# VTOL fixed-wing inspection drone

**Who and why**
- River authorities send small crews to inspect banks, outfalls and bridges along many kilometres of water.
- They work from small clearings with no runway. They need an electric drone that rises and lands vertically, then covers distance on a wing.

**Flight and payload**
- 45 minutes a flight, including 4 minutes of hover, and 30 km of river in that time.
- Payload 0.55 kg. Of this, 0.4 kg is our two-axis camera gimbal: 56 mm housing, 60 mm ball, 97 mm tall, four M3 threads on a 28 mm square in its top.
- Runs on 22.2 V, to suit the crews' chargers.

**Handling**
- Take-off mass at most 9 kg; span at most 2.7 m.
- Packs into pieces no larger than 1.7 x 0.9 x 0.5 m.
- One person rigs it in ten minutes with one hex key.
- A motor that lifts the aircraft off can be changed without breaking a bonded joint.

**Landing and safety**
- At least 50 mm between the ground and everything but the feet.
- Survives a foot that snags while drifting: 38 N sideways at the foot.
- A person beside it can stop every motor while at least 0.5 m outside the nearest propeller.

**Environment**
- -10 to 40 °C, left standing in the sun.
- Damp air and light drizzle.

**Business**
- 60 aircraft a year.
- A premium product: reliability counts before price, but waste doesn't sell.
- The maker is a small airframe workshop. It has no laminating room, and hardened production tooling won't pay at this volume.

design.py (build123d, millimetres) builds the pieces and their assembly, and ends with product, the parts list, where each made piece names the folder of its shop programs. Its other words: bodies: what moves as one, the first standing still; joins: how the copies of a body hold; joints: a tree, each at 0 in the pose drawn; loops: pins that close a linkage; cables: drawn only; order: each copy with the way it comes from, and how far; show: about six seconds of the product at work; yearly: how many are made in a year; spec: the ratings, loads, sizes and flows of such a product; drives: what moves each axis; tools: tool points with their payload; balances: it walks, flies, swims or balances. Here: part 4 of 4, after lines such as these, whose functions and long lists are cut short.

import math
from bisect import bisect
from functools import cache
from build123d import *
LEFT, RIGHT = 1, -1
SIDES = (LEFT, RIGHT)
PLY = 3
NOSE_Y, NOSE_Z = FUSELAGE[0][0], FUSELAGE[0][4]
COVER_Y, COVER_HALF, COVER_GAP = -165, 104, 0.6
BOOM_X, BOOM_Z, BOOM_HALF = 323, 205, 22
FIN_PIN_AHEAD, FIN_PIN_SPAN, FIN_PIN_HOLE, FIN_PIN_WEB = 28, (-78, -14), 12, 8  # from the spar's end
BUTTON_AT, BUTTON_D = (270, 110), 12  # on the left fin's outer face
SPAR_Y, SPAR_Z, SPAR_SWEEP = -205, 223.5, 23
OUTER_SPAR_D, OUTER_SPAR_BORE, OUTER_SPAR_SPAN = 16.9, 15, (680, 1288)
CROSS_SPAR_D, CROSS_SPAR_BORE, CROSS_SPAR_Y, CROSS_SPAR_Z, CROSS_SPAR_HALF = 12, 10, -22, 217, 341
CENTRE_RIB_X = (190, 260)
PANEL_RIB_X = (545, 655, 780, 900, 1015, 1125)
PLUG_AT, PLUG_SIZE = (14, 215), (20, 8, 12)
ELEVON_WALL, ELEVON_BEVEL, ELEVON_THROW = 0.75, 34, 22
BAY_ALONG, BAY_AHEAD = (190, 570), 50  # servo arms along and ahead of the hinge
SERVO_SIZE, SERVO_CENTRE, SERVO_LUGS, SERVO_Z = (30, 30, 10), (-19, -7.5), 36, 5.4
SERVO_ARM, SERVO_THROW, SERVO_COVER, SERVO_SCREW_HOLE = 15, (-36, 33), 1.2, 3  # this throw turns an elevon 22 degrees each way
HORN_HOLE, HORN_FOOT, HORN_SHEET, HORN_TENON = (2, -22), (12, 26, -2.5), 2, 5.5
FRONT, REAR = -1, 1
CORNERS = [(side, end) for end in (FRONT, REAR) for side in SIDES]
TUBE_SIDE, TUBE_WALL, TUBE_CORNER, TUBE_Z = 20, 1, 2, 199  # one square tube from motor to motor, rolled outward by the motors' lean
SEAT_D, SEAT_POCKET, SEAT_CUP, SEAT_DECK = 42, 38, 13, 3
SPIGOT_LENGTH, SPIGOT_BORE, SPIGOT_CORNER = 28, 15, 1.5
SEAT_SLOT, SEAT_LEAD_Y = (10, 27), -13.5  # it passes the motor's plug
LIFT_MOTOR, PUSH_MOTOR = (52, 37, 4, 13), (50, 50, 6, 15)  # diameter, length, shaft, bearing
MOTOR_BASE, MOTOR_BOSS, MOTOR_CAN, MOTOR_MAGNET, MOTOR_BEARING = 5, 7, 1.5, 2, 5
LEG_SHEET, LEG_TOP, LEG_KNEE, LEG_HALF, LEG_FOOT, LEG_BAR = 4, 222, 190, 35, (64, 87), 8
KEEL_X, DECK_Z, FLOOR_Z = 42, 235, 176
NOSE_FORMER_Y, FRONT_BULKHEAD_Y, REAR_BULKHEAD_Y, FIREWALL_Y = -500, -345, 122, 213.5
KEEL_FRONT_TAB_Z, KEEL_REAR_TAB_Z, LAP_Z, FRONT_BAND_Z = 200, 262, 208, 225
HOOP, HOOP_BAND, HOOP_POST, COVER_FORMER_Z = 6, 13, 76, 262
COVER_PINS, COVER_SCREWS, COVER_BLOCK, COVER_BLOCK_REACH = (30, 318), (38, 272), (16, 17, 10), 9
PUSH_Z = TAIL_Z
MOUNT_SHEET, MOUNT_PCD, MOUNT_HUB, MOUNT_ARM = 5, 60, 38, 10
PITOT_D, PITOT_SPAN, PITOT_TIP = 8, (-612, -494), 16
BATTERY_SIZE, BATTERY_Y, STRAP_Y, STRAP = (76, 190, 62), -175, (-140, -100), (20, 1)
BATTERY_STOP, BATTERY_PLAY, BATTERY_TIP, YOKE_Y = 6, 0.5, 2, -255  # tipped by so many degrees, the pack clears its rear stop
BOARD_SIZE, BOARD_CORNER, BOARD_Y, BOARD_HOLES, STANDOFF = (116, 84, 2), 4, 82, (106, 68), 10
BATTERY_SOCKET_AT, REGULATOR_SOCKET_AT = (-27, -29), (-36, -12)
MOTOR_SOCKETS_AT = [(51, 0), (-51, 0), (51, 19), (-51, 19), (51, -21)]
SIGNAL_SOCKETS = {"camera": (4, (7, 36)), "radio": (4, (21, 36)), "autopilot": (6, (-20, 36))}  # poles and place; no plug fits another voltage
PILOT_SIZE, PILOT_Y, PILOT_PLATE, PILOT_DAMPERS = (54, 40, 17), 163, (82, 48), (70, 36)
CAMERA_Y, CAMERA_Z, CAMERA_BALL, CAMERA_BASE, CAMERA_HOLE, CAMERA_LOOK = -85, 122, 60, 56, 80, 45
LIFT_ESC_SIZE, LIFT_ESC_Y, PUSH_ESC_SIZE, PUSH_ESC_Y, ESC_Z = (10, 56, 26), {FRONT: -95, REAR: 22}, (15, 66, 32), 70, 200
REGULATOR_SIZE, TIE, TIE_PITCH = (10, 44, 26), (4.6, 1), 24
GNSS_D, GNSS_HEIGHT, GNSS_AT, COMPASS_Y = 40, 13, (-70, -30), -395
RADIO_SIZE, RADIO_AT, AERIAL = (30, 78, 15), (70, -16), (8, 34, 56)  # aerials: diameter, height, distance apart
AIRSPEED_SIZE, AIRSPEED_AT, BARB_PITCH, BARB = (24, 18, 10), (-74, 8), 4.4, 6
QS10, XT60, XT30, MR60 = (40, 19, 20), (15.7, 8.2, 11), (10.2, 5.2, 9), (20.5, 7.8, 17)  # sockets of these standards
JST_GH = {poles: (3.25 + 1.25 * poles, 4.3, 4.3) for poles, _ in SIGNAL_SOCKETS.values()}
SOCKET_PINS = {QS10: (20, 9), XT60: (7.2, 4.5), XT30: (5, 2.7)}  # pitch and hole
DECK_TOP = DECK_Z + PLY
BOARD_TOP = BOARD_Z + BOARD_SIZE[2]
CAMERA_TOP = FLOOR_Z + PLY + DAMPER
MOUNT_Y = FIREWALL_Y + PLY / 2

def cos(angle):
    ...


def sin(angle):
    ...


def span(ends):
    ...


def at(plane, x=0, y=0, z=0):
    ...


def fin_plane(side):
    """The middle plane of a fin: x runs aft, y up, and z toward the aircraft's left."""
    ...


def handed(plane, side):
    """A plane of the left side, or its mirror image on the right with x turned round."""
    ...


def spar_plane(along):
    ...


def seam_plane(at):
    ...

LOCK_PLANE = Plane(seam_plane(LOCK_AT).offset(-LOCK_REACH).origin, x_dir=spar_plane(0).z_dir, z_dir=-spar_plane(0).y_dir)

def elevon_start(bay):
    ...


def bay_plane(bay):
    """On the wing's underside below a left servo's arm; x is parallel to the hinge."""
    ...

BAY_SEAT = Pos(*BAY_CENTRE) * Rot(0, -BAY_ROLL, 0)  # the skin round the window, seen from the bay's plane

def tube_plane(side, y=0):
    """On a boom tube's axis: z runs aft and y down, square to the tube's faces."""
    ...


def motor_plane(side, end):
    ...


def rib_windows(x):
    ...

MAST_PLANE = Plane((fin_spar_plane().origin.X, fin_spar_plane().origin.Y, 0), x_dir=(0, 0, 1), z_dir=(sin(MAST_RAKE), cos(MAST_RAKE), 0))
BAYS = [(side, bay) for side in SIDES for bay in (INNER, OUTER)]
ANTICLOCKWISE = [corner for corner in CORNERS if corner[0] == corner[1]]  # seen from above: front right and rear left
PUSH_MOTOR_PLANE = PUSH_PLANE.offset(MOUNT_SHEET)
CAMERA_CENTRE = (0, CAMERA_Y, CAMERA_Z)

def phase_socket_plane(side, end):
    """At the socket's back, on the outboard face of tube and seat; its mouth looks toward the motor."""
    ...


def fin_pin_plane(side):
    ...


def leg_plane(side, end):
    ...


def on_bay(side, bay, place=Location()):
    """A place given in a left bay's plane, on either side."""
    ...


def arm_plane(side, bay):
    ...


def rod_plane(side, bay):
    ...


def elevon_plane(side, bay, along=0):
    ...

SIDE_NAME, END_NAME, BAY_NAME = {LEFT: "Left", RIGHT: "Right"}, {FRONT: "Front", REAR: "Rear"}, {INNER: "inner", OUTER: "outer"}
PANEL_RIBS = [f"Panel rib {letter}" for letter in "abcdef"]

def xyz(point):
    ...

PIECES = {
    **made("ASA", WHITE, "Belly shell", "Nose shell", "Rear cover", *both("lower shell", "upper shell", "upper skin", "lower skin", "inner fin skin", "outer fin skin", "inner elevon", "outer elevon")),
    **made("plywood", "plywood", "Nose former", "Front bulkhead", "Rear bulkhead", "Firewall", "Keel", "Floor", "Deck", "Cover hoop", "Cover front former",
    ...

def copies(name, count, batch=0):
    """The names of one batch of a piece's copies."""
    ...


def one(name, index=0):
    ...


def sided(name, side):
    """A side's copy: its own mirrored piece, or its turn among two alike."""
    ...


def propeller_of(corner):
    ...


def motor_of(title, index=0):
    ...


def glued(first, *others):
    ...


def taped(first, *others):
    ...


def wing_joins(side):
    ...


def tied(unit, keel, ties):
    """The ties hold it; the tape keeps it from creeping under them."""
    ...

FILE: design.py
def boom_joins(k, side, end):
    return [*glued(sided("Boom tube", side), one("Phase socket", k), *copies("Leg lug", 2, k)),
            *tied(one("Lift controller", k), sided("Keel", side), copies("Controller tie", 2, k))]


def elevon_of(side, bay):
    return sided(f"{BAY_NAME[bay]} elevon", side)


def bay_joins(k, side, bay):
    return [*glued(one("Hinge strip", k), sided("Upper skin", side), sided("Rear web", side), elevon_of(side, bay)),
            *glued(elevon_of(side, bay), one("Horn", k)), *glued(sided("Lower skin", side), one("Servo frame", k))]


BULKHEADS = ["Front bulkhead-1", "Rear bulkhead-1", "Firewall-1"]
BOARD_SOCKETS = {"Battery": 1, "Motor": len(MOTOR_SOCKETS_AT), "Regulator": 1, "Four-pole": 2, "Six-pole": 1}
JOINS = [
    *glued("Belly shell-1", "Nose shell-1", "Nose former-1", *BULKHEADS),
    *(join for keel in copies("Keel", 2) for join in glued(keel, *BULKHEADS, "Floor-1", "Deck-1")),
    *glued("Nose shell-1", "Left upper shell-1", "Right upper shell-1", "Nose former-1", "Front bulkhead-1", "Cover hoop-1", "Battery yoke-1"),
    *glued("Deck-1", "Cover hoop-1", "Battery yoke-1", *copies("Battery stop", 2)), *taped("Deck-1", "Radio-1", "Airspeed sensor-1", "Satellite receiver-2"),
    *glued("Front bulkhead-1", "Compass shelf-1"), *taped("Compass shelf-1", "Satellite receiver-1"),
    *glued("Rear cover-1", "Cover front former-1", "Cover rear former-1"),
    *glued("Cover front former-1", *copies("Cover pin", 2)),
    *glued("Firewall-1", *copies("Cover block", 2)), *glued("Cover rear former-1", *copies("Cover block", 2, 1)),
    *([insert, block, "press"] for insert, block in zip(copies("Cover insert", 2), copies("Cover block", 2, 1))),
    *glued("Pitot tube-1", "Nose former-1", "Pitot sleeve-1"), *glued("Left outer fin skin-1", "Arming button-1"),
    *tied("Cruise controller-1", "Keel-1", copies("Cruise tie", 2)), *tied("Servo regulator-1", "Keel-2", copies("Controller tie", 2, len(CORNERS))),
    *taped("Autopilot plate-1", "Autopilot-1"),
    *([damper, plate, "snap"] for damper in copies("Autopilot damper", 4) for plate in ("Deck-1", "Autopilot plate-1")),
    *([damper, plate, "snap"] for damper in copies("Camera damper", 4) for plate in ("Floor-1", "Camera plate-1")),
    *([strap, "Battery-1", "tie"] for strap in copies("Battery strap", 2)),  # cinched round battery and deck and shut by hook and loop
    *([socket, "Power board-1", "solder"] for name, count in BOARD_SOCKETS.items() for socket in copies(f"{name} socket", count)),
    *([post, "Power board-1", "solder"] for post in copies("Fuse post", 2)),
    *(join for side in SIDES for join in wing_joins(side)),
    *(join for k, corner in enumerate(CORNERS) for join in boom_joins(k, *corner)),
    *(join for k, bay in enumerate(BAYS) for join in bay_joins(k, *bay)),
]


# ---------------------------------------------------------------- axes and drives

def hinge(name, on, point, axis, **more):
    return {"name": name, "type": "hinge", "on": on, "moves": name, "at": xyz(point), "axis": xyz(axis), **more}


def rotor_name(side, end):
    return f"{END_NAME[end]} {SIDE_NAME[side]} rotor".lower()


def bay_name(side, bay, part):
    return f"{SIDE_NAME[side]} {BAY_NAME[bay]} {part}".lower()


BODIES, JOINTS, LOOPS, DRIVES = {"frame": ["Belly shell-1"]}, [], [], []
for k, corner in enumerate(CORNERS):
    name, plane = rotor_name(*corner), motor_plane(*corner)
    BODIES[name] = [one("Lift motor bell", k), one("Lift motor shaft", k), propeller_of(corner), one("Prop washer", k), *copies("Propeller screw", 2, k)]
    JOINTS.append(hinge(name, "frame", plane.origin, plane.z_dir * (1 if corner in ANTICLOCKWISE else -1)))
    DRIVES.append({"joint": name, "by": [one("Lift motor stator", k), one("Lift motor bell", k)], "rated": 0.6, "peak": 1.0, "speed": 5400 * 6})

BODIES["pusher"] = [one(f"Pusher {part}") for part in ("motor bell", "motor shaft", "propeller", "washer", "nut")]
JOINTS.append(hinge("pusher", "frame", PUSH_MOTOR_PLANE.origin, (0, 1, 0)))
DRIVES.append({"joint": "pusher", "by": ["Pusher motor stator-1", "Pusher motor bell-1"], "rated": 0.8, "peak": 1.55, "speed": 7200 * 6})

for k, (side, bay) in enumerate(BAYS):
    arm, link, flap = (bay_name(side, bay, part) for part in ("servo", "pushrod", "elevon"))
    plane = elevon_plane(side, bay, BAY_ALONG[bay] - elevon_start(bay))
    BODIES.update({arm: [one("Servo arm", k)], link: [one("Pushrod", k), *copies("Rod nut", 2, k)], flap: [elevon_of(side, bay), one("Horn", k)]})
    JOINTS += [hinge(arm, "frame", arm_plane(side, bay).origin, plane.x_dir, range=list(SERVO_THROW)),
               hinge(link, arm, rod_plane(side, bay).origin, plane.x_dir),
               hinge(flap, "frame", plane.origin, plane.x_dir, range=[-ELEVON_THROW, ELEVON_THROW], flexes=one("Hinge strip", k))]
    LOOPS.append({"between": [link, flap], "at": xyz(plane.from_local_coords((0, *HORN_HOLE))), "axis": xyz(plane.x_dir)})
    DRIVES.append({"joint": arm, "by": [one("Servo", k), one("Servo arm", k)], "rated": 0.35, "peak": 0.7, "speed": 460})

BODIES.update({"camera pan": ["Camera yoke-1"], "camera tilt": ["Camera ball-1"]})
JOINTS += [hinge("camera pan", "frame", CAMERA_CENTRE, (0, 0, 1), range=[-170, 170]),
           hinge("camera tilt", "camera pan", CAMERA_CENTRE, (1, 0, 0), range=[-CAMERA_LOOK, 90 - CAMERA_LOOK])]
DRIVES += [{"joint": joint, "by": by, "rated": 0.05, "peak": 0.1, "speed": 120}
           for joint, by in (("camera pan", ["Camera base-1", "Camera yoke-1"]), ("camera tilt", ["Camera yoke-1", "Camera ball-1"]))]


# ---------------------------------------------------------------- order of assembly

ABOVE, BELOW, AHEAD, BEHIND = (0, 0, 1), (0, 0, -1), (0, -1, 0), (0, 1, 0)


def put(names, way=None, travel=40, **more):
    step = {"put": [names] if isinstance(names, str) else names, **more}
    return {**step, "from": xyz(way), "travel": travel} if way else step


def group(name, *steps):
    return {"group": name, "steps": list(steps)}


def outward(side):
    return handed(spar_plane(0), side).z_dir


def centre_steps(side):
    own, out = lambda name: sided(name, side), outward(side)
    return [put(own("Sleeve"), out, 90), put(own("Root rib"), out, 260), put(own("Boom rib"), out, 200), put(own("Boom cross"), out, 140)]


def seam_steps(side):
    own, out = lambda name: sided(name, side), outward(side)
    return [group(f"{SIDE_NAME[side]} seam", put(own("Seam rib")), put(own("Lock insert"), handed(LOCK_PLANE, side).z_dir, 20), put(own("Seam socket"), out, 30)),
            put(f"@{SIDE_NAME[side]} seam", out, 40)]


def boom_end_steps(k, side, end):
    own, way, name = lambda name: sided(f"{END_NAME[end]} {name}", side), (0, end, 0), f"{END_NAME[end]} {SIDE_NAME[side].lower()} leg"
    lugs, screws = copies("Leg lug", 2, k), copies("Leg screw", 4, k)
    return [group(name, put(one("Leg", k)), put(lugs, (side, 0, 0), 10), put(screws, (-side, 0, 0), 15)), put(f"@{name}", way, 330),
            put(own("boom liner"), way, 260), put(own("motor seat"), path=[[0, end * (SPIGOT_LENGTH + 2), 0], [0, 0, 50]]),
            put([one("Phase socket", k), one("Phase plug", k)], BELOW, 30)]


def boom_steps(side):
    """Legs and saddle are bonded to the tube on a flat bench, whose stops take the feet and the motor seats."""
    name, ends = f"{SIDE_NAME[side]} boom", [(k, *corner) for k, corner in enumerate(CORNERS) if corner[0] == side]
    return [group(name, put(sided("Boom tube", side)), *(step for end in ends for step in boom_end_steps(*end))), put(f"@{name}", tube_plane(side).y_dir, 40)]


def bay_steps(k, side, bay):
    plane, flap = on_bay(side, bay), elevon_plane(side, bay)
    name, out = bay_name(side, bay, "servo"), flap.x_dir * side
    return [group(f"{name} flap", put(elevon_of(side, bay)), put(one("Horn", k), -flap.z_dir, 20)), put(f"@{name} flap", flap.y_dir, 60),
            group(name, put(one(f"{SIDE_NAME[side]} servo cover", bay)), put([one("Servo", k), one("Servo arm", k)], plane.z_dir, 25), put(copies("Servo screw", 2, k), plane.z_dir, 15)),
            put(f"@{name}", -plane.z_dir, 30), put(copies("Servo cover screw", 2, k), -on_bay(side, bay, BAY_SEAT).z_dir, 15),
            put(one("Pushrod", k), path=[xyz(out * -8), [0, 0, -30]]), put(copies("Rod nut", 2, k), path=[xyz(out * 6), [0, 0, -30]])]


def panel_steps(side):
    own, out, name, fin = lambda name: sided(name, side), outward(side), SIDE_NAME[side], fin_plane(side)
    mast, bays = Plane(at(fin) * at(MAST_PLANE)).z_dir, [(k, *bay) for k, bay in enumerate(BAYS) if bay[0] == side]
    return [
        group(f"{name} fin", put(own("Fin foot")), put(own("Fin mast"), mast, 70), put(own("Lower fin rib"), mast, 180), put(own("Upper fin rib"), mast, 50),
              put(own("Inner fin skin"), -out, 60), put(own("Fin batten"), fin.z_dir * side, 20), put(own("Outer fin skin"), fin.z_dir * side), put(own("Fin pin"), -out, 30),
              *([put("Arming button-1", fin.z_dir, 20)] if side == LEFT else [])),
        group(f"{name} lower skin", put(own("Lower skin")), put([one("Servo frame", k) for k, *_ in bays], ABOVE), put(own("Leading strip"), ABOVE)),
        group(f"{name} panel", put(own("Spar")), put(own("Panel end rib"), -out, 280), put(own("Rear pin"), -out, 30), put(own("Seam plug"), -out, 30),
              put(own("Outer spar"), out, 100), *(put(own(rib), out, round(OUTER_SPAR_SPAN[1] - x / cos(SPAR_SWEEP)) + 80) for rib, x in zip(PANEL_RIBS, PANEL_RIB_X)),
              put(f"@{name} lower skin", BELOW), put(own("Rear web"), ABOVE), put(own("Stringer"), ABOVE), put([one("Hinge strip", k) for k, *_ in bays], ABOVE),
              put(own("Upper skin"), ABOVE), put(f"@{name} fin", out, 120), *(step for bay in bays for step in bay_steps(*bay))),
        put(f"@{name} panel", out, 230), put(own("Lock screw"), handed(LOCK_PLANE, side).z_dir),
    ]


def lift_steps(k, side, end):
    """The motor's plug goes ahead of it through the seat's slot, and is plugged in through the hole under the boom."""
    up = motor_plane(side, end).z_dir
    return [put(motor_of("Lift", k), up), put(copies("Lift motor screw", 4, k), -up, 70)]


def propeller_steps(k, *corner):
    up = motor_plane(*corner).z_dir
    return [put(propeller_of(corner), up), put(one("Prop washer", k), up, 15), put(copies("Propeller screw", 2, k), up, 25)]


def pairs(name):
    return [sided(name, side) for side in SIDES]


BATTERY_NOSE = [0, BATTERY_Y - BATTERY_SIZE[1] / 2, DECK_TOP]
BATTERY_SLIDE = COVER_Y + 9 - BATTERY_NOSE[1]

# All leads are laid before the upper shells close; those to the lift motors end in the phase sockets on the boom tubes.
ORDER = [
    put("Belly shell-1"), *(put(sided("Lower shell", side), (side, 0, 0)) for side in SIDES),
    put([*pairs("Belly strip"), *pairs("Tail lip"), *pairs("Root strip"), *copies("Boom strip", 4)], ABOVE, 60),
    group("fuselage frame", put("Floor-1"), put("Keel-1", (1, 0, 0), 20), put("Keel-2", (-1, 0, 0), 20), put("Rear bulkhead-1", BELOW, 110),
          put("Front bulkhead-1", AHEAD, 20), put("Firewall-1", BEHIND, 20), put(copies("Cover block", 2), BEHIND, 10),
          put("Compass shelf-1", AHEAD, 10), put("Satellite receiver-1", ABOVE, 15), *(put(sided("Nose strip", side), (side, 0, 0), 10) for side in SIDES),
          *(put(one("Lift controller", k), (side, 0, 0), 20) for k, (side, _) in enumerate(CORNERS)), put(["Cruise controller-1", "Servo regulator-1"], ABOVE, 60),
          put([*copies("Controller tie", 10), *copies("Cruise tie", 2)], in_place="threaded"),
          put(copies("Camera damper", 4), ABOVE, 70), put("Camera plate-1", ABOVE, 60),
          group("pusher drive", put(motor_of("Pusher")), put("Motor mount-1", AHEAD, 10), put(copies("Pusher motor screw", 4), AHEAD, 15)),
          put("@pusher drive", BEHIND, 20), put(copies("Mount washer", 4), AHEAD, 10), put(copies("Mount screw", 4), AHEAD, 15)),
    put("@fuselage frame", ABOVE, 160),
    group("wing frame", put("Spar knuckle-1"), *(step for side in SIDES for step in centre_steps(side)), put("Cross spar-1", (1, 0, 0), 720),
          *(step for side in SIDES for step in seam_steps(side)), *(step for side in SIDES for step in boom_steps(side))),
    put("@wing frame", ABOVE, 260),
    group("nose", put("Nose former-1"), put(["Pitot tube-1", "Pitot tip-1"], AHEAD, 30)), put("@nose", ABOVE, 80),
    put(copies("Cap former", 2), ABOVE),
    group("board", put("Power board-1"), *(put([one(f"{name} socket", k), one(f"{name} plug", k)], ABOVE, 15)
                                           for name, count in BOARD_SOCKETS.items() for k in range(count)),
          put(copies("Fuse post", 2), ABOVE, 15), put("Fuse-1", ABOVE, 15), put(copies("Fuse screw", 2), ABOVE, 15)),
    group("deck", put("Deck-1"), put(copies("Standoff", 4), ABOVE, 10), put(copies("Standoff washer", 4), BELOW, 10), put(copies("Standoff screw", 4), BELOW, 15), put("@board", ABOVE, 10),
          put(copies("Board screw", 4), ABOVE, 15), put(copies("Autopilot damper", 4), ABOVE, 15), put("Autopilot plate-1", ABOVE, 15), put("Autopilot-1", ABOVE, 15),
          put(["Satellite receiver-2", "Radio-1", "Airspeed sensor-1"], ABOVE, 15), put(["Cover hoop-1", "Battery yoke-1", *copies("Battery stop", 2)], ABOVE, 20)),
    put("@deck", ABOVE, 120),
    *(step for side in SIDES for step in (group(f"{SIDE_NAME[side]} top", put(sided("Upper shell", side)), put(sided("Cover ledge", side), (-side, 0, 0), 15)),
                                          put(f"@{SIDE_NAME[side]} top", ABOVE, 140))),
    put("Nose shell-1", ABOVE, 170), put("Pitot sleeve-1", AHEAD, 70),
    put(copies("Boom cap", 2), AHEAD, 20), put(copies("Cap screw", 6), AHEAD, 60),
    *(step for k, corner in enumerate(CORNERS) for step in lift_steps(k, *corner)),
    *(step for side in SIDES for step in panel_steps(side)),
    put(["Camera base-1", "Camera yoke-1", "Camera ball-1"], BELOW, 70), put(copies("Camera washer", 4), ABOVE, 150), put(copies("Camera screw", 4), ABOVE, 150),
    put("Battery-1", turn={"at": BATTERY_NOSE, "axis": [1, 0, 0], "angle": BATTERY_TIP}, path=[xyz(Vector(0, cos(BATTERY_TIP), sin(BATTERY_TIP)) * BATTERY_SLIDE), [0, 0, 120]]),
    put(copies("Battery strap", 2), in_place="threaded"),
    group("cover", put("Rear cover-1"), put("Cover front former-1", BELOW, 90), put("Cover rear former-1", BELOW, 90),
          put(copies("Cover pin", 2), AHEAD, 15),
          *(step for k in range(2) for step in (group(f"cover nut {k + 1}", put(one("Cover block", k + 2)), put(one("Cover insert", k), ABOVE, 10)), put(f"@cover nut {k + 1}", BELOW, 40)))),
    put("@cover", turn={"at": [0, COVER_Y + HOOP / 2, COVER_PINS[1]], "axis": [1, 0, 0], "angle": 1}, path=[[0, 9, 0], [0, 0, 130]]), put(copies("Cover screw", 2), BELOW, 60),
    *(step for k, corner in enumerate(CORNERS) for step in propeller_steps(k, *corner)),
    put("Pusher propeller-1", BEHIND), put("Pusher washer-1", BEHIND, 20), put("Pusher nut-1", BEHIND, 20),
]


# ---------------------------------------------------------------- cables

def cable(d, finish, first, *rest, side=LEFT):
    """first and last: a point and the cable's direction there; between them, points. On the right side all is mirrored."""
    *between, last = rest
    points = [Vector(p) for p in (first[0], *between, last[0])]
    legs = [(b - a).normalized() for a, b in zip(points, points[1:])]
    ways = [Vector(first[1]), *(a + b for a, b in zip(legs, legs[1:])), Vector(last[1])]
    flip = lambda v: xyz((side * v.X, v.Y, v.Z))
    return {"d": d, "finish": finish, "through": [["frame", flip(point), flip(way.normalized())] for point, way in zip(points, ways)]}


RED, DARK, GREY = "red rubber", "black rubber", "grey rubber"
INBOARD, OUTBOARD = (-1, 0, 0), (1, 0, 0)
POLES = ((1, RED), (-1, DARK))
ESC_X, LANE_X, LANE_Z = KEEL_X + (PLY + LIFT_ESC_SIZE[0]) / 2, BOOM_X + 1, TUBE_Z + 16.7  # the phase leads lie on the boom tubes
PUSH_ESC_X, REGULATOR_X = KEEL_X - (PLY + PUSH_ESC_SIZE[0]) / 2, KEEL_X - (PLY + REGULATOR_SIZE[0]) / 2
PILOT_FRONT, PILOT_SIDE, WELL_Y = PILOT_Y - PILOT_SIZE[1] / 2, PILOT_SIZE[0] / 2, 131.5  # leads go down between board and autopilot
RADIO_FRONT, RADIO_BACK = (RADIO_AT[1] + way * RADIO_SIZE[1] / 2 for way in (FRONT, REAR))
AWG = {6: 8, 12: 4.5, 14: 3.5, 18: 2.3}  # over the silicone
SLEEVED = {12: 10, 14: 8}  # three such wires in a sleeve


def plug_top(size, place, dx=0, dy=0):
    return Vector(place[0] + dx, BOARD_Y + place[1] + dy, BOARD_TOP + size[2] + size[1])


def signal_plug_top(name):
    poles, place = SIGNAL_SOCKETS[name]
    return plug_top(JST_GH[poles], place)


def window(x, index, dy=0):
    """The middle of a rib's lightening slot, or a place beside it."""
    return Vector(x, *rib_windows(x)[index][0]) + Vector(0, dy)


def over(top, width):
    """Half a turn from the top of a plug over the board's edge."""
    return top + Vector(width / 2, 0, width / 2), top + Vector(width, 0, 0)


def battery_lead(pole, colour):
    top = plug_top(QS10, BATTERY_SOCKET_AT, pole * SOCKET_PINS[QS10][0] / 2)
    return cable(AWG[6], colour, ((top.X + 10, BATTERY_Y + BATTERY_SIZE[1] / 2, 288), BEHIND), (top.X + 6, -30, 297), (top.X, top.Y - 29, top.Z + 27), (top, BELOW))


def lift_supply(side, end, pole, colour):
    top = plug_top(XT60, MOTOR_SOCKETS_AT[2 * (end == REAR)], dy=pole * SOCKET_PINS[XT60][0] / 2)
    inlet = Vector(ESC_X, LIFT_ESC_Y[end] + LIFT_ESC_SIZE[1] / 2, ESC_Z - 4 * pole - 2)
    if end == FRONT:
        run = [(73, top.Y, 228), (70, top.Y - 26, 194 - 2.5 * pole), (62, 10, 188 - 2.5 * pole), (58, -25, 188 - 2.5 * pole)]
    else:
        run = [(72, top.Y, 240), (60, top.Y - 12, inlet.Z + 10)]
    return cable(AWG[14], colour, (top, ABOVE), *over(top, 22), *run, (inlet, AHEAD), side=side)


def cruise_supply(pole, colour):
    """Through the keel's upper window."""
    top, y = plug_top(XT60, MOTOR_SOCKETS_AT[-1], dy=pole * SOCKET_PINS[XT60][0] / 2), 12 + 3 * pole
    inlet = Vector(PUSH_ESC_X, PUSH_ESC_Y - PUSH_ESC_SIZE[1] / 2, ESC_Z + 4 * pole - 2)
    return cable(AWG[12], colour, (top, ABOVE), top + Vector(11, -9, 14), top + Vector(22, -18, 0), (74, top.Y - 19, 246), (68, top.Y - 29, 229), (56, y + 8, 225), (KEEL_X, y + 2, 225),
                 (24, y - 2, 217), (22, y + 3, inlet.Z + 4), (inlet, BEHIND))


def regulator_supply(pole, colour):
    top, y = plug_top(XT30, REGULATOR_SOCKET_AT, pole * SOCKET_PINS[XT30][0] / 2), 30 + 2 * pole
    inlet, lane = Vector(-REGULATOR_X, PUSH_ESC_Y - REGULATOR_SIZE[1] / 2, ESC_Z + 3 * pole), top.Y + 1.5 * pole
    return cable(AWG[18], colour, (top, ABOVE), (top.X - 12, lane, top.Z + 11 + pole), (-66, lane, 268), (-71, lane - 3, 245), (-63, y + 18, 227), (-KEEL_X, y, 225),
                 (-28, y - 3, 215), (-29, y + 3, inlet.Z + 2), (inlet, BEHIND))


def lift_phases(side, end):
    """From the controller to the socket beside the motor seat."""
    outlet, socket = (ESC_X, LIFT_ESC_Y[end] - LIFT_ESC_SIZE[1] / 2, ESC_Z), phase_socket_plane(LEFT, end)
    if end == FRONT:
        run = [(56, -165, 197), (82, -193, 200), (125, -197, 213), *(window(x, 0) for x in CENTRE_RIB_X), (295, -139, 221), (316, -149, 218), (LANE_X, -176, LANE_Z)]
    else:
        run = [(57, -26, 200), (76, -33, 201), (98, -20, 204), (135, -2, 215), *(window(x, 2, -8) for x in CENTRE_RIB_X), (294, 4, 218), (316, 14, 217), (LANE_X, 40, LANE_Z)]
    along = [(LANE_X, end * y, LANE_Z) for y in (200, 220, 405, 425)] + [(334, end * 455, 215), (socket.origin.X + 1, end * 477, 207)]
    return cable(SLEEVED[14], DARK, (outlet, AHEAD), *run, *along, (socket.origin, socket.z_dir), side=side)


def motor_lead(side, end):
    """The motor's own short lead, from its plug through the seat's slot to the winding."""
    plug, motor = phase_socket_plane(LEFT, end).offset(MR60[2] + MR60[1]), motor_plane(LEFT, end)
    slot, winding = (motor.from_local_coords((0, SEAT_LEAD_Y, z)) for z in (-SEAT_DECK - 1, MOTOR_BASE + 2.5))
    return cable(SLEEVED[14], DARK, (plug.origin, plug.z_dir), slot + Vector(1.5, -end * 2.5, -6), slot, (winding, motor.z_dir), side=side)


def from_side(d, y, z, *rest, side=LEFT):
    """A lead that leaves the autopilot's side."""
    return cable(d, GREY, ((PILOT_SIDE, y, z), OUTBOARD), *rest, side=side)


def beside_board(d, y, lane, *rest, side=LEFT):
    """From the autopilot's side along the board's edge, in a lane (x, z) that the battery doesn't reach."""
    x, z = lane
    return from_side(d, y, 262, (x - 12, y - 4, 261), (x, y - 24, z + 4), (x, 105, z), (x, 60, z), *rest, side=side)


def under_deck(d, y, hole, *rest, side=LEFT):
    """From the autopilot's side down past the deck, and through the rear bulkhead at (x, z)."""
    x, z = hole
    return from_side(d, y, 255, (45, y, 254), (57, y - 3, 241), (x - 1, y - 17, z + 6), (x, REAR_BULKHEAD_Y, z), *rest, side=side)


def down_well(x, z):
    """The way down between board and autopilot, and forward through the rear bulkhead's middle."""
    return (x, WELL_Y, 247), (x, WELL_Y + 1.5, z + 13), (x, REAR_BULKHEAD_Y, z)


def seam_lead(side):
    inlet = seam_plane(PLUG_AT).offset(-PLUG_SIZE[2])
    return under_deck(3.5, 172, (69, 214), (82, 100, 214), (102, 58, 215), (140, 26, 217), *(window(x, 2, 9) for x in CENTRE_RIB_X),
                      (295, 17, 223), (BOOM_X, 9, 226), (355, 2, 219), (inlet.origin, inlet.z_dir), side=side)


def seam_outlet(dy):
    return seam_plane((PLUG_AT[0] + dy, PLUG_AT[1])).offset(PLUG_SIZE[2])


def servo_lead(side, bay):
    outlet, plane = seam_outlet(6 - 6 * bay), bay_plane(bay)
    ribs = [window(x, 2 - bay) for x in PANEL_RIB_X if x < plane.origin.X - 60]
    inlet = plane.from_local_coords((SERVO_CENTRE[0] - SERVO_SIZE[0] / 2, SERVO_CENTRE[1] - 9, SERVO_Z + 2.5))
    return cable(2.5, GREY, (outlet.origin, outlet.z_dir), *ribs, (inlet, plane.x_dir), side=side)


def button_lead():
    """From the left seam plug under the spar, along the leading edge, and through the fin's pin."""
    outlet, pin, fin = seam_outlet(-5), fin_pin_plane(LEFT), fin_plane(LEFT)
    inside = [pin.offset(along).origin for along in (-20, -5, 5, span(FIN_PIN_SPAN), span(FIN_PIN_SPAN) + 6)]
    x, y, _ = fin.to_local_coords(pin.offset(-FIN_PIN_SPAN[0]).origin)
    rise = [fin.from_local_coords(point) for point in ((x - 1, y + 8, 2), (x - 4, y + 40, 3))]
    return cable(2, GREY, (outlet.origin, outlet.z_dir), (432, 16, 210), (456, 0, 207), (478, -11, 207), (510, -18, 213), *(window(x, 0) for x in PANEL_RIB_X[:-1]), *inside, *rise,
                 (fin.from_local_coords((BUTTON_AT[0], BUTTON_AT[1] - BUTTON_D / 2, 2)), fin.y_dir))


def throttle_lead(side, end):
    inlet = ((ESC_X, LIFT_ESC_Y[end] + LIFT_ESC_SIZE[1] / 2, ESC_Z + 10), AHEAD)
    if end == REAR:
        return under_deck(1.5, 162, (56, 217), (50, 95, 218), inlet, side=side)
    return under_deck(1.5, 166, (60, 220), (57, 95, 221), (57, 40, 218), (57, 5, 212), (56, CROSS_SPAR_Y, 208), inlet, side=side)


def to_gimbal(x, dy):
    """Under the deck and the cross spar, and down through the camera plate."""
    return (x, 90, 214), (x, CROSS_SPAR_Y, 206), (x, -66, 207), ((x, CAMERA_Y + dy, CAMERA_TOP), BELOW)


def pitot_hose(way):
    """Beside the battery's yoke, through the front bulkhead's window and past the compass."""
    dx, (x, y) = way * BARB_PITCH / 2, AIRSPEED_AT
    run = [(x, y - 14, 268), (-68, -60, 260), (-62, COVER_Y, 251), (-58, -280, 248), (-50, FRONT_BULKHEAD_Y, 249), (-36, -390, 238), (-16, -440, 200)]
    return cable(4, "clear", ((x + dx, y, DECK_TOP + AIRSPEED_SIZE[2] + BARB), ABOVE), *(Vector(p) + Vector(dx, 0) for p in run), ((dx, PITOT_SPAN[1] + BARB, NOSE_Z), AHEAD))


# Rails
#   22.2 V: 45 A in hover and 76 A in transition at 7 kg, about 10 A more at 8 kg, and 191 A for seconds if all five motors are at their peak (4 x 34 + 55 A).
#     Battery, 6 AWG pair, QS10-S plug (180 A steady, 300 A peak; the hard isolator), 175 A main fuse and shunt on the power board.
#     From there a 40 A fuse, an XT60 plug and a 14 AWG pair go to each of four 45 A lift controllers,
#     and a 60 A fuse, an XT60 plug and a 12 AWG pair to the 75 A cruise controller.
#     Three sleeved 14 AWG leads go from each lift controller to an MR60 plug under its motor (34 A peak, 16 A/mm2),
#     and three of 12 AWG to the pusher (55 A peak, 17 A/mm2); the motors have no brake, encoder or sensor.
#   The three rails below are taken from the battery ahead of the main fuse, so the aircraft still glides under control if that opens.
#   5 V, 2 A: 3 A fuse and step-down converter on the board, six-core lead to the autopilot, with the current and voltage signals.
#     The autopilot feeds and reads two satellite receivers, the airspeed sensor and the arming button. Its heading comes from the compass
#     of the receiver in the nose, 0.2 m from the nearest power lead.
#   7.4 V, 10 A, for four servos that stall at 1.5 A each: 7 A fuse, XT30 plug and 18 AWG pair to the servo regulator, and on to the autopilot's
#     servo rail; an eight-core lead to each seam plug, three cores from there to each servo, and on the left two to the arming button.
#   12 V, 2 A: 3 A fuse and converter on the board; one four-core lead to the gimbal, whose slip ring and drivers are inside it, and one to the radio, which drives its own fan.
#     An Ethernet lead takes the gimbal's video to the radio, and a serial lead joins the autopilot to each.
# Stop: the radio's kill command, or the arming button on the left fin, 0.68 m outside the nearest rotor, takes the throttle signal off all five controllers.
# No fixed lead lies above the deck within the battery's width and ahead of the board: the battery slides there.
# The signal leads end in their units' own keyed plugs; those are not drawn
CABLES = [
    *(battery_lead(*pole) for pole in POLES),
    *(lift_supply(*corner, *pole) for corner in CORNERS for pole in POLES),
    *(cruise_supply(*pole) for pole in POLES),
    *(regulator_supply(*pole) for pole in POLES),
    *(lift_phases(*corner) for corner in CORNERS),
    *(motor_lead(*corner) for corner in CORNERS),
    cable(SLEEVED[12], DARK, ((PUSH_ESC_X - 2, PUSH_ESC_Y + PUSH_ESC_SIZE[1] / 2, ESC_Z + 3), BEHIND), (25.5, REAR_BULKHEAD_Y, 204), (8, 160, 215), (0, 192, 239),
          ((0, MOUNT_Y + MOUNT_SHEET + 2.5, PUSH_Z - PUSH_MOTOR[0] / 2 - 3), (0, 1, 0.6))),
    cable(2.5, GREY, (signal_plug_top("autopilot"), ABOVE), signal_plug_top("autopilot") + Vector(0, 9, 9), ((-20, PILOT_FRONT, 263), BEHIND)),
    cable(3.5, DARK, ((-12, PILOT_FRONT, 259), AHEAD), *down_well(-12, 212), ((-REGULATOR_X, PUSH_ESC_Y + REGULATOR_SIZE[1] / 2, ESC_Z + 6), AHEAD)),
    *(throttle_lead(*corner) for corner in CORNERS),
    cable(1.5, GREY, ((13, PILOT_FRONT, 259), AHEAD), *down_well(13, 218), (21, 100, 223), (PUSH_ESC_X - 1, 80, 226), ((PUSH_ESC_X, PUSH_ESC_Y, ESC_Z + PUSH_ESC_SIZE[2] / 2), BELOW)),
    *(seam_lead(side) for side in SIDES),
    *(servo_lead(*bay) for bay in BAYS),
    button_lead(),
    beside_board(2.5, 152, (63, 242), ((RADIO_AT[0] - 7, RADIO_BACK, DECK_TOP + 4), AHEAD)),
    cable(3, DARK, (signal_plug_top("radio"), ABOVE), signal_plug_top("radio") + Vector(11, 0, 11), (54, 118, 264), (65, 110, 253), (66, 88, 247), ((RADIO_AT[0] - 3, RADIO_BACK, DECK_TOP + 9), AHEAD)),
    beside_board(2.5, 156, (66, 244), ((-AIRSPEED_AT[0] - 6, AIRSPEED_AT[1] + AIRSPEED_SIZE[1] / 2, DECK_TOP + 5), AHEAD), side=RIGHT),
    beside_board(2.5, 152, (63, 246), (58, 20, 244), (57, 0, 243), ((-GNSS_AT[0] - 12, GNSS_AT[1] + 16, DECK_TOP + 4), AHEAD), side=RIGHT),
    beside_board(2.5, 148, (62, 241), (60, 42, 241), (48, 10, 241), (47, -45, 241), *((55, y, 241) for y in (-100, -120, -260, -280)), (42, FRONT_BULKHEAD_Y, 242),
                 ((12, COMPASS_Y + 16, FRONT_BAND_Z + 6), (-0.6, -0.8, 0)), side=RIGHT),
    cable(3, DARK, (signal_plug_top("camera"), ABOVE), signal_plug_top("camera") + Vector(-2, 9, 9), (3, 135, 256), (3, 134, 240), (3, 133.5, 226), (3, REAR_BULKHEAD_Y, 214), *to_gimbal(3, 3)),
    cable(2, GREY, ((-3, PILOT_FRONT, 259), AHEAD), *down_well(-3, 214), *to_gimbal(-3, 3)),
    cable(3.5, "blue rubber", ((0, CAMERA_Y - 4, CAMERA_TOP), ABOVE), (8, -91, 213), (26, -94, 224), (KEEL_X, -94, 225), (62, -88, 231), (70, -72, 243), ((RADIO_AT[0], RADIO_FRONT, DECK_TOP + 7), BEHIND)),
    *(pitot_hose(way) for way in (-1, 1)),
]


def flying(rotors=0, pusher=0, roll=0, pitch=0, pan=0, tilt=0):
    return {**{rotor_name(*corner): 360 * rotors for corner in CORNERS}, "pusher": 360 * pusher, "camera pan": pan, "camera tilt": tilt,
            **{bay_name(side, bay, "servo"): round(SERVO_THROW[1] * (pitch + side * roll)) for side, bay in BAYS}}


# Full thrust of the lift rotors, alike on both sides, and of the pusher, and the drag of a foot that snags in a drifting landing
LOADS = [*({"on": one("Lift motor base", k), "newtons": 35, "way": xyz(motor_plane(*corner).z_dir)} for k, corner in enumerate(CORNERS) if corner[0] == LEFT),
         {"on": "Pusher motor base-1", "newtons": 50, "way": list(AHEAD)},
         {"on": "Leg-1", "newtons": 38, "way": list(INBOARD), "at": xyz(leg_plane(*CORNERS[0]).from_local_coords((sum(LEG_FOOT) / 2, 0, 0)))}]

product = {
    "name": "VTOL fixed-wing inspection drone",
    "yearly": 60,
    "pieces": PIECES,
    "bodies": BODIES,
    "joins": JOINS,
    "joints": JOINTS,
    "loops": LOOPS,
    "drives": DRIVES,
    "tools": [{"on": "Camera plate-1", "at": [0, CAMERA_Y, CAMERA_TOP], "payload_kg": 0.55}],  # the rated load, of which the camera is 0.4 kg
    "balances": True,  # it flies
    "cables": CABLES,
    "order": ORDER,
    "show": [{"move": flying(rotors=4), "seconds": 1.5, "steady": True},
             {"move": flying(rotors=7, pusher=2, pitch=0.9, tilt=-40), "seconds": 1.2, "steady": True},
             {"move": flying(rotors=8, pusher=5, roll=0.9, pan=90), "seconds": 1.2, "steady": True},
             {"move": flying(rotors=8, pusher=8, roll=-0.9, pan=-90, tilt=40), "seconds": 1.2, "steady": True},
             {"move": flying(rotors=11, pusher=9), "seconds": 1.2, "steady": True}],
    "spec": {"grams": 7000,
             "size": [2400, None, 560], "volts": 22.2, "loads": LOADS},
}
